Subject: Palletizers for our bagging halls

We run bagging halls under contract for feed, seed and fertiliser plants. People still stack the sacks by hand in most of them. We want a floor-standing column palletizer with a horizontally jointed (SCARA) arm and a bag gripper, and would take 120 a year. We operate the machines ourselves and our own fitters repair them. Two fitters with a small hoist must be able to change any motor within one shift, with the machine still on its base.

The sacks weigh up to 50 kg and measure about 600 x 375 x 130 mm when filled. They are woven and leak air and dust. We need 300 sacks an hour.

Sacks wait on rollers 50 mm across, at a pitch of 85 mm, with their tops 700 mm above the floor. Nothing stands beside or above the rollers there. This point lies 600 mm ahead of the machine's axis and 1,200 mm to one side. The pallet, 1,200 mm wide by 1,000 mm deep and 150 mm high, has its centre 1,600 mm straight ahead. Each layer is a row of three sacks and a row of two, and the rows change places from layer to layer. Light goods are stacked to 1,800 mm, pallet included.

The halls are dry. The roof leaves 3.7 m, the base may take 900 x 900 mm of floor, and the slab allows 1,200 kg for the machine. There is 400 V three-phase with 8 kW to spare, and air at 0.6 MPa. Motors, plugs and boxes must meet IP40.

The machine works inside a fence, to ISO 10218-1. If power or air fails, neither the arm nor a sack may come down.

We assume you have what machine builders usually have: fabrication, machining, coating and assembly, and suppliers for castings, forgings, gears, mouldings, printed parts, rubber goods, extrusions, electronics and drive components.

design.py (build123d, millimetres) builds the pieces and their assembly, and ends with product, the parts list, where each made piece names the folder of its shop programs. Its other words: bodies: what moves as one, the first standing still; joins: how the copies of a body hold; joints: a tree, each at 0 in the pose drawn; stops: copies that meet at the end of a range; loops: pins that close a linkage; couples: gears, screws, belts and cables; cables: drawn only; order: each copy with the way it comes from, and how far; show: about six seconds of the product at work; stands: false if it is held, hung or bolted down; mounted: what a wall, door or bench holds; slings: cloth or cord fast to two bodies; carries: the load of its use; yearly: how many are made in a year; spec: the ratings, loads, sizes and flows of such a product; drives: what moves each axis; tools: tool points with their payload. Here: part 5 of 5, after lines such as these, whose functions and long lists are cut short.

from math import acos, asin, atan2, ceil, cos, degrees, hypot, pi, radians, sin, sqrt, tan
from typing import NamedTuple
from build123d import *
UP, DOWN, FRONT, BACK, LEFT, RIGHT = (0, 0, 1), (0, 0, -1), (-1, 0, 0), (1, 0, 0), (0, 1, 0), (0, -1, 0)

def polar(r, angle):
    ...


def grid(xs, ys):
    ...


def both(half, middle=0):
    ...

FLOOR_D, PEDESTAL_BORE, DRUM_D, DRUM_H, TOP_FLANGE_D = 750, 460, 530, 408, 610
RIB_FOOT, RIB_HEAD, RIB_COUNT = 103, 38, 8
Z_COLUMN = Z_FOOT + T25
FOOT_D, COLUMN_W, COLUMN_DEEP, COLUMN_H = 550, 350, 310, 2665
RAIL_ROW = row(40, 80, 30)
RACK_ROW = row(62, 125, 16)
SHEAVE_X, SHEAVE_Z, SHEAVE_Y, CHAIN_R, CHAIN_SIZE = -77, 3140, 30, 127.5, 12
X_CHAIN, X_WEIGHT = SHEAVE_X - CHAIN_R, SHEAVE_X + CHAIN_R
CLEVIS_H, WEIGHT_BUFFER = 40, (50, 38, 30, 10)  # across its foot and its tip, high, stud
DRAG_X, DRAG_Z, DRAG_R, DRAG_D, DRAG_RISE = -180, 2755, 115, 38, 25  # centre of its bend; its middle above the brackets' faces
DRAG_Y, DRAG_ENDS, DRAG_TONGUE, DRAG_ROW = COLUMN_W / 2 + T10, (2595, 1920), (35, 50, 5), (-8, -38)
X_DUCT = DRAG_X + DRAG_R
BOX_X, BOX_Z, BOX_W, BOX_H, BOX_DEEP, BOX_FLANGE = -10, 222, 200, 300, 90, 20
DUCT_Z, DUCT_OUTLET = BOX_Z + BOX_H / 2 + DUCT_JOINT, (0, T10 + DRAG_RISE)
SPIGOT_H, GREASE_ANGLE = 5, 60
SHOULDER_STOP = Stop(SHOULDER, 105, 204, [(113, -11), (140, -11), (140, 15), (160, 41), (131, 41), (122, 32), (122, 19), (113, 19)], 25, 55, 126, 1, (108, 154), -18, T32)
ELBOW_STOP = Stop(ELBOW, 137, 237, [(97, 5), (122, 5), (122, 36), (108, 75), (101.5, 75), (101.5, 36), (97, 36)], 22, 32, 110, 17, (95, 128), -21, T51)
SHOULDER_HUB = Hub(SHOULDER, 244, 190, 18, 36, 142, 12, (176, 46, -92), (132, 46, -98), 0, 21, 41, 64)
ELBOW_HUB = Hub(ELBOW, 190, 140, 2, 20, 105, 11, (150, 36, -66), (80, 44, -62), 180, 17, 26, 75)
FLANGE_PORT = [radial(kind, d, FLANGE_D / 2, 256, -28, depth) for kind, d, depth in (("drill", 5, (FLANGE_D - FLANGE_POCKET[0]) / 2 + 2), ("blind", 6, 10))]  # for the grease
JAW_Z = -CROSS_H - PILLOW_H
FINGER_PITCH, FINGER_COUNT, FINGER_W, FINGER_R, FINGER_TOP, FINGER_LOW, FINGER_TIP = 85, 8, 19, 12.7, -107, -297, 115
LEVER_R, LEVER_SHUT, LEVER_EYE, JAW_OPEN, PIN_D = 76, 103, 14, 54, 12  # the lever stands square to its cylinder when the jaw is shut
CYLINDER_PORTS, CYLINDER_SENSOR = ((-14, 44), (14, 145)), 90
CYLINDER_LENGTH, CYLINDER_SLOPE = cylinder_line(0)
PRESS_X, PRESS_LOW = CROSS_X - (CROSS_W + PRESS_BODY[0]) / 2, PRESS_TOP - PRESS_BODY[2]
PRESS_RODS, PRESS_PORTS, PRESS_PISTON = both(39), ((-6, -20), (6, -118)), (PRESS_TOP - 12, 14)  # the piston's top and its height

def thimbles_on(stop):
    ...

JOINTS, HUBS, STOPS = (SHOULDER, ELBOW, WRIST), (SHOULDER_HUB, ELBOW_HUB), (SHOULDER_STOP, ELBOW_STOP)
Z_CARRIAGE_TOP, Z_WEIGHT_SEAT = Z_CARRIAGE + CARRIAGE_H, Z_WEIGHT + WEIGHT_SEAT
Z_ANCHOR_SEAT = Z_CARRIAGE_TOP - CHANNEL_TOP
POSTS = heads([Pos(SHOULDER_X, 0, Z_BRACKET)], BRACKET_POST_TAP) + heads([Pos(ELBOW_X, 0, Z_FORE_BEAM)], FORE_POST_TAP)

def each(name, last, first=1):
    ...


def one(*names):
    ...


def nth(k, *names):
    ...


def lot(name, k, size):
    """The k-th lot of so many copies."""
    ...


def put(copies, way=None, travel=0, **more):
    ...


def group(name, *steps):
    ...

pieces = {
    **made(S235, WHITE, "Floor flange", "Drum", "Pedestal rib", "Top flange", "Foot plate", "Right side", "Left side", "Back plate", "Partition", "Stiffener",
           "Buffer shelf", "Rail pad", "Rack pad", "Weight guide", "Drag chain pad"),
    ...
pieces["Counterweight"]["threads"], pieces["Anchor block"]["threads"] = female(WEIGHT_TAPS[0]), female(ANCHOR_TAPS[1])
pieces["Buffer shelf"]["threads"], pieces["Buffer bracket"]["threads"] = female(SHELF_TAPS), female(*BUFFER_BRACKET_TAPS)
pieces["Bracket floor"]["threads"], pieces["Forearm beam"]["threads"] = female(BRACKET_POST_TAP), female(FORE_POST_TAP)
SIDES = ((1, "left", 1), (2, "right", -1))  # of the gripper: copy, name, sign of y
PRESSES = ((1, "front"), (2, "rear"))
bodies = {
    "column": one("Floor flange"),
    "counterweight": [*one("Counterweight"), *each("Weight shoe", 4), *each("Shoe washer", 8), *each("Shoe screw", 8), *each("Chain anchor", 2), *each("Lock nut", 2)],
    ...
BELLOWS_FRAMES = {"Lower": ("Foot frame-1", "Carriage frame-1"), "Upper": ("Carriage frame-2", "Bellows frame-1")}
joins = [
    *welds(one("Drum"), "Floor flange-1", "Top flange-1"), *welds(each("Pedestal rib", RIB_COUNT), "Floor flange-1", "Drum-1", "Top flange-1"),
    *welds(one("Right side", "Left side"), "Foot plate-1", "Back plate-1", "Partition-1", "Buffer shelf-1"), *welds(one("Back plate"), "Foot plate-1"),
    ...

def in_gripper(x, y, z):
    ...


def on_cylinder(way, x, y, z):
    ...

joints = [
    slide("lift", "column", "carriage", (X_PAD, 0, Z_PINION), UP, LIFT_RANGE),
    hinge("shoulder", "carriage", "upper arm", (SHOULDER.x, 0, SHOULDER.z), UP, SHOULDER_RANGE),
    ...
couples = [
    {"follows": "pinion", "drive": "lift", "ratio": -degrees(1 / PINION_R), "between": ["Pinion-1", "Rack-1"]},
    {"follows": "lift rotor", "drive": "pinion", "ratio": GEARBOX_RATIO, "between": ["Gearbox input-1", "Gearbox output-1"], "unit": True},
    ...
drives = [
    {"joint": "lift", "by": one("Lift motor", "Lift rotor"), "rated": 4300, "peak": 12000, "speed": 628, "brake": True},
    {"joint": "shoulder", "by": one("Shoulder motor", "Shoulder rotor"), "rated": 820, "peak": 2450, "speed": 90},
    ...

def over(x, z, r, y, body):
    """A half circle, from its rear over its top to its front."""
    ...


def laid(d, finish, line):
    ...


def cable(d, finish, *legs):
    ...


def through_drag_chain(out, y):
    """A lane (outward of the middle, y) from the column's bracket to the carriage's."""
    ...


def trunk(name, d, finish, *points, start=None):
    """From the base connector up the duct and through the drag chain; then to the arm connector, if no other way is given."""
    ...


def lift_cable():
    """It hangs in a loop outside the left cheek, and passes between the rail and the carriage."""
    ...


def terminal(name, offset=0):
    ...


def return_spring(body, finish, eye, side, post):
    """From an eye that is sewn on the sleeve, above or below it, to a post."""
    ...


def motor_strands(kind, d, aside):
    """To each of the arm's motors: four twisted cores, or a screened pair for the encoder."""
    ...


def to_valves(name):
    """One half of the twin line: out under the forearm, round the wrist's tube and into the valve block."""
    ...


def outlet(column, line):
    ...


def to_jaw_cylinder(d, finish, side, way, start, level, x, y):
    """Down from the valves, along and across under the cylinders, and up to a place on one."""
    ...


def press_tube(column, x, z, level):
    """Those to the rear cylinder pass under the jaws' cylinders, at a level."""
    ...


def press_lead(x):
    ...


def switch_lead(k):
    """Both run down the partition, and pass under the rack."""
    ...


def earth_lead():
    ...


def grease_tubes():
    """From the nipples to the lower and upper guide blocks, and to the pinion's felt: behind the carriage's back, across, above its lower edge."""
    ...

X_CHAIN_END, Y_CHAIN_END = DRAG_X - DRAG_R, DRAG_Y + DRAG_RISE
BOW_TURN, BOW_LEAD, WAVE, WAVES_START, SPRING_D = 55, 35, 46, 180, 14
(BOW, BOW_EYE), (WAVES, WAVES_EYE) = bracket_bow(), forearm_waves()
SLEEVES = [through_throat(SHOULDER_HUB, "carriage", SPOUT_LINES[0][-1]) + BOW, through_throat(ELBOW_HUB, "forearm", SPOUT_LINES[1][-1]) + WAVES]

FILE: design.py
# The drives and their overload protection (by current and by each motor's thermistor) are in the cabinet:
#   lift drive       400 V, 6.5 A rated, 19 A for a second: hybrid cable 13 (4 x 1.5, brake pair, encoder pair) to motor, brake and encoder
#   shoulder drive   400 V, 4.5 A rated, 13 A peak: hybrid cable 11 (4 x 0.75, encoder pair) to the arm connector
#   elbow and wrist drives   400 V, 3.5 A rated, 10 A peak each: hybrid cables 11, as above
#   From the arm connector each motor has four loose ETFE robot cores 0.75 (4.2 as a twist) and a screened encoder pair 4, which bend at 10 diameters and more
#   where they flex, and at 5 where they lie still. They are drawn through sleeves, liners and spouts with their crimp contacts on, which are then clicked into the plugs
#   24 V, 1 A to the lift brake from its drive's brake output; the brake sets when that drops
#   24 V, 0.5 A to the interface board, fused there: two overtravel switches (leads 4), and by the signal cable 5.3 (10 x 0.14) four valve coils and the reed switches
#   for each jaw shut, both jaws open and both pads up
#   earth: lead 4 from the connector to its own screw on the column; carriage and arms by the earth core of their motors' cables
#   air, 0.6 MPa: tube 12 x 8 to the arm connector and polyurethane tube 10 x 6.5 on to the valves, which pass 9 Nl/s at 0.5 MPa where the jaws at full speed take 6.2;
#   from there a tube 6 to each end of each cylinder: to the jaws and, turned down to between 0.25 and 0.5 MPa, to the pads (200 to 400 N each).
#   Each valve has two coils and stays as it is when the 24 V fails
#   The stop buttons, gate switch and light curtain are on the cabinet's safety relay. It stops the drives, sets the brake, removes torque and vents the air line by a
#   monitored dump valve with a pressure switch; shut jaws stay locked. Without power the drives short their motors, which brakes shoulder, elbow and wrist.
#   The controller holds the four motors' shafts together to 6.4 kW, so that the whole machine draws less than 8 kW.
cables = [
    *(laid(CHAIN_SIZE, "blackened steel", [("counterweight", (X_WEIGHT, y, Z_WEIGHT_SEAT + CLEVIS_H), UP), *over(SHEAVE_X, SHEAVE_Z, CHAIN_R, y, "column"),
                                          ("carriage", (X_CHAIN, y, Z_ANCHOR_SEAT + CLEVIS_H), DOWN)]) for y in both(SHEAVE_Y)),  # leaf chains LH0834
    lift_cable(), *(trunk(name, 11, "black rubber") for name in ("shoulder", "elbow", "wrist")), trunk("air", 12, "clear"),
    trunk("signal", 5.3, "grey rubber", start=[terminal("gripper"), (X_DUCT, *terminal("gripper")[1:]), (X_DUCT, Y_CHAIN_END, Z_COLUMN + DUCT_Z)]),
    *motor_strands("cores", 4.2, 2.5), *motor_strands("encoder", 4, -2.5), laid(10, "clear", to_valves("air")), laid(5.3, "white rubber", to_valves("signal")),
    cable(5, "grey rubber", ("column", (X_DUCT + 12, COLUMN_W / 2 + BOX_DEEP - 6, terminal("cabinet")[2]), (X_DUCT + 12, 235, terminal("cabinet")[2]), (-20, *terminal("cabinet")[1:]), terminal("cabinet"))),
    switch_lead(0), switch_lead(1), earth_lead(), *grease_tubes(),
    *(to_jaw_cylinder(6, "clear", side, way, outlet(column, 1), 7 * column - 146, *port) for k, side, way in SIDES for column, port in zip(((1, 0), (2, 3))[k - 1], CYLINDER_PORTS)),
    *(to_jaw_cylinder(4, "grey rubber", side, way, outlet(2 * k - 1.5, 0), 5 * k - 155, 0, CYLINDER_SENSOR) for k, side, way in SIDES),
    *(press_tube(column, x + a, z, level) for (x, (a, z)), column, level in zip(grid(both(PRESS_X), PRESS_PORTS), (0, 1, 3, 2), (0, 0, -117, -157))),
    *(press_lead(x) for x in both(PRESS_X)),
    laid(DRAG_D, "#f0603a plastic", through_drag_chain(0, DRAG_Y + DRAG_RISE)),  # the round drag chain
    *(laid(hub.sleeve, "#2e2e30 plastic", sleeve) for hub, sleeve in zip(HUBS, SLEEVES)),  # closed, screening sleeves with a woven cover against chafing
    # Extension springs: 1.2 x 14, 115 long when free, of oiled wire EN 10270-1 DH with coned ends and swivel hooks, and 1.3 x 14, 390 long.
    return_spring("carriage", "blackened steel", BOW_EYE, -(SHOULDER_HUB.sleeve + SPRING_D) / 2, POSTS[0]),
    return_spring("forearm", "stainless steel", WAVES_EYE, (ELBOW_HUB.sleeve + SPRING_D) / 2, POSTS[1]),
]


# ---------------------------------------------------------------- Order of assembly
def drive_steps(name, k, motor, adapter_copy, motor_screws):
    """Reducer from below, adapter and motor from above."""
    copy = k - 1 if motor == "Arm" else 1
    return [group(f"{name} gearing", put(one(f"{name} reducer", f"{name} output")), put(f"{name} O-ring-1", UP, 25), put(f"{name} face ring-1", DOWN, 5)), put(f"@{name} gearing", DOWN, 130),
            put(each(f"{name} case screw", JOINTS[k - 1].case_count), DOWN, 70),
            group(f"{name} adapter", put(adapter_copy), put(f"Shaft seal-{k}", UP, 20), put(f"Adapter O-ring-{k}", DOWN, 12)), put(f"@{name} adapter", UP, 60),
            group(f"{name} servo", put(nth(copy, f"{motor} motor", f"{motor} rotor", f"{motor} encoder")), put(f"{name} input gear-1", DOWN, 60),
                  put(f"Seal washer-{k}", DOWN, 5), put(f"{name} gear screw-1", DOWN, 60)),
            put(f"@{name} servo", UP, 130), put(motor_screws, UP, 180), put(f"Grease plug-{k}", (*polar(1, GREASE_ANGLE), 0), 12)]


def thimble_steps(name, k):
    return [put(copy, tuple(end.z_axis.direction), travel) for thimble_copy, screw, end in zip(each(f"{name} thimble", 2), lot("Thimble screw", k, 2), thimbles_on(STOPS[k - 1]))
            for copy, travel in ((thimble_copy, 10), (screw, 70))]


def spout_steps(name, k):
    return [group(f"{name} spout", put(f"Swivel bush-{k}"), put(f"{name} spout-1", DOWN, 45), put(f"Spout clip-{k}", UP, 8)), put(f"@{name} spout", DOWN, 45), put(lot("Swivel screw", k, 2), DOWN, 14)]


def bellows_steps(name):
    low, high = BELLOWS_FRAMES[name]
    return [group(f"{name} bellows", put(low), put(f"{name} bellows-1", UP, 10), put(high, UP, 10)), put(f"@{name} bellows", FRONT, 90)]


def conduit_steps(k, way, *motors, gland=None):
    steps = [put(f"Conduit plate-{k}"), put(gland or f"Conduit gland-{k}", way, 10), *(put(f"{name} motor conduit-1", way, 14) for name in motors)]
    return [group(f"conduit {k}", *steps), put(f"@conduit {k}", way, 40), put(lot("Plate screw", k, 2), way, 12)]


def jaw_steps(k, side, way):
    inward = (0, -way, 0)
    steps = [group(f"{side} lever", put(f"Jaw lever-{k}"), put(f"Lever bush-{k}", (way, 0, 0), 20)),
             put(f"Jaw shaft-{k}"), put(f"Lever key-{k}", UP, 10), put(f"@{side} lever", (way, 0, 0), 200), put(f"Lever clamp screw-{k}", inward, 50)]
    for n, out in zip((2 * k - 1, 2 * k), ((-way, 0, 0), (way, 0, 0))):
        steps += [put(nth(n, "Pillow block", "Pillow insert"), out, 85), put(f"Insert set screw-{n}", DOWN, 8), put(f"Arm key-{n}", UP, 10), put(f"Swing arm-{n}", out, 20),
                  put(f"End washer-{n + 3}", out, 5), put(f"End screw-{n + 3}", out, 20), put(f"Arm clamp screw-{n}", inward, 50)]
    steps += [put(lot("Finger bar", k, 2), inward, 10), put(lot("Finger", k, FINGER_COUNT), inward, 10), put([*lot("Bar screw", k, 4), *lot("Finger screw", k, 2 * FINGER_COUNT - 4)], inward, 24)]
    return [group(f"{side} jaw", *steps), put(f"@{side} jaw", DOWN, 100), put(lot("Pillow screw", k, 4), DOWN, 30)]


def pin_steps(n, way):
    return [put(f"Clevis pin-{n}", (way, 0, 0), 48), put(f"E-clip-{n}", DOWN, 20)]


order = [
    group("pedestal", put("Floor flange-1"), put("Drum-1", UP, 20), put(each("Pedestal rib", RIB_COUNT), UP, 420), put("Top flange-1", UP, 20)),
    put("@pedestal"), put("Ring-1", UP, 20), put(each("Ring screw", 16), UP, 70), put(each("Foot dowel", 2), UP, 20),
    group("column", put("Foot plate-1"), put(one("Right side", "Left side"), UP, 20), put("Weight guide-1", LEFT, 20), put("Weight guide-2", RIGHT, 20),
          put("Back plate-1", BACK, 20), put("Partition-1", FRONT, 160), put("Rack pad-1", FRONT, 160), put([*each("Stiffener", 8), "Buffer shelf-1"], FRONT, 160),
          put(each("Rail pad", 2), FRONT, 20), put("Drag chain pad-1", LEFT, 20)),
    put("@column", UP, 30), put(each("Foot screw", 16), UP, 40),
    put([*each("Rail bed", 2), "Rack bed-1"], in_place="poured"),
    put(each("Rail", 2), FRONT, 20), put(each("Rail screw", 2 * len(RAIL_ROW)), FRONT, 45), put("Rack-1", FRONT, 200), put(each("Rack screw", len(RACK_ROW)), FRONT, 45),
    put(["Buffer-1", *each("Lift buffer", 2)], UP, 15), put(each("Overtravel switch", 2), FRONT, 200), put(each("Switch screw", 4), FRONT, 60),
    group("counterweight", put("Counterweight-1"),
          *(put(lot(name, k, count), way, 35) for k, way in ((1, RIGHT), (2, LEFT)) for name, count in (("Weight shoe", 2), ("Shoe washer", 4), ("Shoe screw", 4))),
          *(step for k in (1, 2) for step in (group(f"anchor {k}", put(f"Chain anchor-{k}"), put(f"Lock nut-{k}", DOWN, 30)), put(f"@anchor {k}", UP, 25)))),
    put("@counterweight", UP, 2400),
    group("carriage", put("Carriage plate-1"), put("Bracket floor-1", FRONT, 20), put(one("Left wall", "Right wall"), UP, 20), put("Bracket plate-1", UP, 20), put("Shoulder hub-1", FRONT, 80),
          put(each("Bracket rib", 2), RIGHT, 90), put(each("Bracket rib", 4, 3), LEFT, 90), put(each("Gusset", 2), UP, 20), put(each("Knee", 2), DOWN, 20), put("Stop block-1", UP, 45),
          *thimble_steps("Shoulder", 1), put(each("Hub plug", 4), DOWN, 120), put(each("Web dowel", 2), BACK, 14), put(each("Grease nipple", 4), FRONT, 10),
          group("lift drive", put("Drive flange-1"), put(each("Drive web", 2), FRONT, 10), put("Buffer plate-1", DOWN, 10),
                put(one("Gearbox", "Gearbox output", "Gearbox input"), FRONT, 210), put(each("Gearbox screw", 4), BACK, 35),
                put("Pinion-1", BACK, 35), put("End washer-3", BACK, 5), put("End screw-3", BACK, 20), put("Pinion wiper-1", UP, 20), put("Wiper screw-1", BACK, 45)),
          put("@lift drive", BACK, 30), put(each("Web screw", 4), FRONT, 35), put("Arm connector-1", LEFT, 20), put(each("Arm connector screw", 4), LEFT, 70)),
    put(each("Guide block", 4)[::2], UP, 800), put(each("Guide block", 4)[1::2], UP, 450), put("@carriage", FRONT, 240), put(each("Block screw", 16), FRONT, 35),
    put(one("Lift motor", "Lift rotor", "Lift brake", "Lift encoder"), UP, 800), put(each("Lift motor screw", 4), UP, 240),  # it is changed with the carriage down and the weight parked
    put("Anchor block-1", UP, 90), put(each("Anchor screw", 2), FRONT, 40),
    *(step for k in (3, 4) for step in (group(f"anchor {k}", put(f"Chain anchor-{k}"), put(f"Lock nut-{k}", DOWN, 30)), put(f"@anchor {k}", UP, 25))),
    put("Right cheek-1", RIGHT, 10), put(each("Cheek screw", 3), RIGHT, 14), put("Left cheek-1", LEFT, 10), put(each("Cheek screw", 6, 4), LEFT, 14),
    put([*one("Grommet", "Column grommet"), *each("Parking plug", 2), "Grease nipple-5"], LEFT, 16),
    put(each("Buffer bracket", 2), FRONT, 20), put(each("Buffer bracket screw", 4), FRONT, 65), put(each("Lift buffer", 4, 3), DOWN, 12),
    *bellows_steps("Lower"), *bellows_steps("Upper"), put(each("Foot frame screw", 2), UP, 20), put(each("Side frame screw", 2), RIGHT, 14), put(each("Side frame screw", 4, 3), LEFT, 14),
    group("cap", put("Lid-1"), put(each("Axle cheek", 2), DOWN, 20), put("Left collar-1", LEFT, 30), put("Right collar-1", RIGHT, 30),
          put("Left collar nose-1", LEFT, 30), put("Right collar nose-1", RIGHT, 30),
          *(step for k in (1, 2) for step in (
              group(f"sheave {k}", put(f"Sheave-{k}"), put(nth(k, "Bearing outer ring", "Bearing inner ring"), RIGHT, 25), put(f"Circlip-{k}", RIGHT, 10),
                    put(f"Sheave spacer-{2 * k - 1}", RIGHT, 10), put(f"Sheave spacer-{2 * k}", LEFT, 10)),
              put(f"@sheave {k}", DOWN, 280))),
          put("Sheave axle-1", LEFT, 260), put("End washer-1", RIGHT, 5), put("End screw-1", RIGHT, 20), put("End washer-2", LEFT, 5), put("End screw-2", LEFT, 20)),
    put("@cap", UP, 200), put(each("Collar screw", 6), RIGHT, 14), put(each("Collar screw", 12, 7), LEFT, 14), put(each("Frame screw", 2), UP, 16),
    group("hood", put("Hood-1"), put("Hood side-1", RIGHT, 10), put("Hood side-2", LEFT, 10)), put("@hood", UP, 90), put(each("Hood screw", 4), UP, 12),
    group("upper arm", put("Upper beam-1"), put("Shoulder housing-1", BACK, 50), put("Elbow housing-1", FRONT, 50), put(one("Shoulder stop lug", "Elbow stop lug"), DOWN, 45),
          *drive_steps("Shoulder", 1, "Shoulder", "Large adapter-1", each("Shoulder motor screw", 4)),
          *drive_steps("Elbow", 2, "Arm", "Small adapter-1", each("Arm motor screw", 4))),
    put("@upper arm", UP, 30), put(each("Shoulder output screw", 12), DOWN, 170),
    group("forearm", put("Forearm beam-1"), put("Elbow hub-1", BACK, 50), put("Wrist housing-1", FRONT, 50), put("Doubler-1", DOWN, 20),
          put(each("Forearm rib", 2), RIGHT, 40), put(each("Forearm rib", 4, 3), LEFT, 40), put("Elbow stop block-1", UP, 25),
          *thimble_steps("Elbow", 2), put(each("Hub plug", 8, 5), DOWN, 100),
          *drive_steps("Wrist", 3, "Arm", "Small adapter-2", each("Arm motor screw", 8, 5))),
    put("@forearm", DOWN, 30), put(each("Elbow output screw", 12), DOWN, 130),
    put("Shoulder liner-1", FRONT, 130), put("Elbow liner-1", BACK, 105), put("Spring post-1", DOWN, 40), put("Spring post-2", LEFT, 40),
    group("wrist flange", put("Wrist flange-1"), put("Tool dowel-1", DOWN, 14), put("Grease plug-4", tuple(-Vector(FLANGE_PORT[1].along)), 12)),
    put("@wrist flange", DOWN, 30), put(each("Wrist output screw", 4), DOWN, 60),
    group("wrist tube", put("Wrist tube-1"), put("Tube flange-1", UP, 10), put("Tube foot-1", DOWN, 10)), put("@wrist tube", DOWN, 20), put(each("Tool screw", 6), DOWN, 30),
    put(each("Standoff", 4), LEFT, 10), put("Interface board-1", LEFT, 10), put(each("Board screw", 4), LEFT, 10),
    put("Earth lug-1", LEFT, 10), put("Earth screw-1", LEFT, 12),
    put(each("Drag chain bracket", 2), LEFT, 20), put([*each("Drag chain screw", 2), *each("Ear screw", 2)], LEFT, 55), put(each("Ear nut", 2), RIGHT, 12),
    group("duct", put("Cable duct-1"), put("Duct cap-1", UP, 10), put("Duct grommet-1", UP, 10)), put("@duct", LEFT, 20), put(each("Duct screw", 6), LEFT, 12),
    group("junction box", put("Junction box-1"), put("Box floor-1", DOWN, 10), put("Box roof-1", UP, 10), put("Base connector-1", LEFT, 12), put(each("Connector screw", 4), LEFT, 35),
          put(each("Connector nut", 4), RIGHT, 8)),
    put("@junction box", LEFT, 30), put(each("Box screw", 4), LEFT, 12), put("Duct seal-1", in_place="poured"),
    *conduit_steps(1, UP, "Shoulder"), *conduit_steps(2, UP, "Elbow"), *conduit_steps(3, UP, "Wrist"), *conduit_steps(4, DOWN, gland="Wrist grommet-1"),
    *spout_steps("Shoulder", 1), *spout_steps("Elbow", 2), put(one("Shoulder cover", "Elbow cover"), DOWN, 10), put(each("Cover screw", 8), DOWN, 14),
    group("gripper", put("Gripper plate-1"), put([*each("Cross beam", 2), *each("Cylinder fork", 2)], DOWN, 10),
          put("Valve block-1", UP, 10), put([*each("Cross beam screw", 6), *each("Fork screw", 4), *each("Valve screw", 2)], UP, 45),
          *(step for (k, _), way in zip(PRESSES, (FRONT, BACK)) for step in (put(nth(k, "Press cylinder", "Press piston"), DOWN, 90), put(lot("Press screw", k, 4), way, 50))),
          *(step for k, _, way in SIDES for step in (put(nth(k, "Jaw cylinder", "Jaw piston"), DOWN, 40), *pin_steps(2 * k - 1, way))),
          put(each("Press pad", 2), DOWN, 10), put(each("Pad screw", 8), DOWN, 20),
          *(step for k, side, way in SIDES for step in (*jaw_steps(k, side, way), *pin_steps(2 * k, way)))),
    put("@gripper", DOWN, 20), put(each("Gripper screw", 4), UP, 30),
]


def pose(seconds, jaws=None, pads=None, **axes):
    move = {**axes, **({} if jaws is None else {"left jaw": jaws, "right jaw": jaws}), **({} if pads is None else {"front pad": pads, "rear pad": pads})}
    return {"move": move, "seconds": seconds}


product = {
    "name": "Column palletizer with SCARA arm and bag gripper",
    "yearly": 120,
    "pieces": pieces,
    "bodies": bodies,
    "joins": joins,
    "joints": joints,
    "loops": [{"between": [f"{side} piston", f"{side} jaw"], "at": list(on_cylinder(way, 0, CYLINDER_LENGTH, 0)), "axis": list(BACK)} for _, side, way in SIDES],
    "stops": [{"joint": name.lower(), "at": way * stop.meets, "between": [f"{name} stop lug-1", f"{name} thimble-{k}"]}
              for name, stop, ways in (("Shoulder", SHOULDER_STOP, (1, -1)), ("Elbow", ELBOW_STOP, (-1, 1))) for k, way in enumerate(ways, 1)],
    "couples": couples,
    "drives": drives,
    "tools": [{"on": "Gripper plate-1", "at": list(in_gripper(0, 0, JAW_Z + FINGER_LOW + 80)), "payload_kg": 50}],  # a bag; about 100 kg with tube and gripper
    "slings": [[copy, "column", "carriage"] for copy in one("Lower bellows", "Upper bellows")],
    "carries": [{"on": each("Finger", 2 * FINGER_COUNT), "newtons": 1300}],  # the bag, and the two pads on it
    "cables": cables,
    "order": order,
    "show": [pose(1.8, jaws=JAW_OPEN, lift=-1050, shoulder=30, elbow=40, wrist=-70), pose(0.5, jaws=0, pads=85),
             pose(0.9, lift=-600), pose(1.4, shoulder=-35, elbow=-45, wrist=170), pose(0.6, lift=-900),
             pose(0.4, jaws=JAW_OPEN, pads=0), pose(1.6, jaws=0, lift=0, shoulder=0, elbow=0, wrist=0)],
    "stands": False,
    "mounted": ["Floor flange-1"],  # on eight M16 anchors, inside the cell's fence
    "spec": {"grams": 890000,
             "size": [None, FLOOR_D, 3293], "volts": 400, "watts": 8000,
             "ip": 40},
}
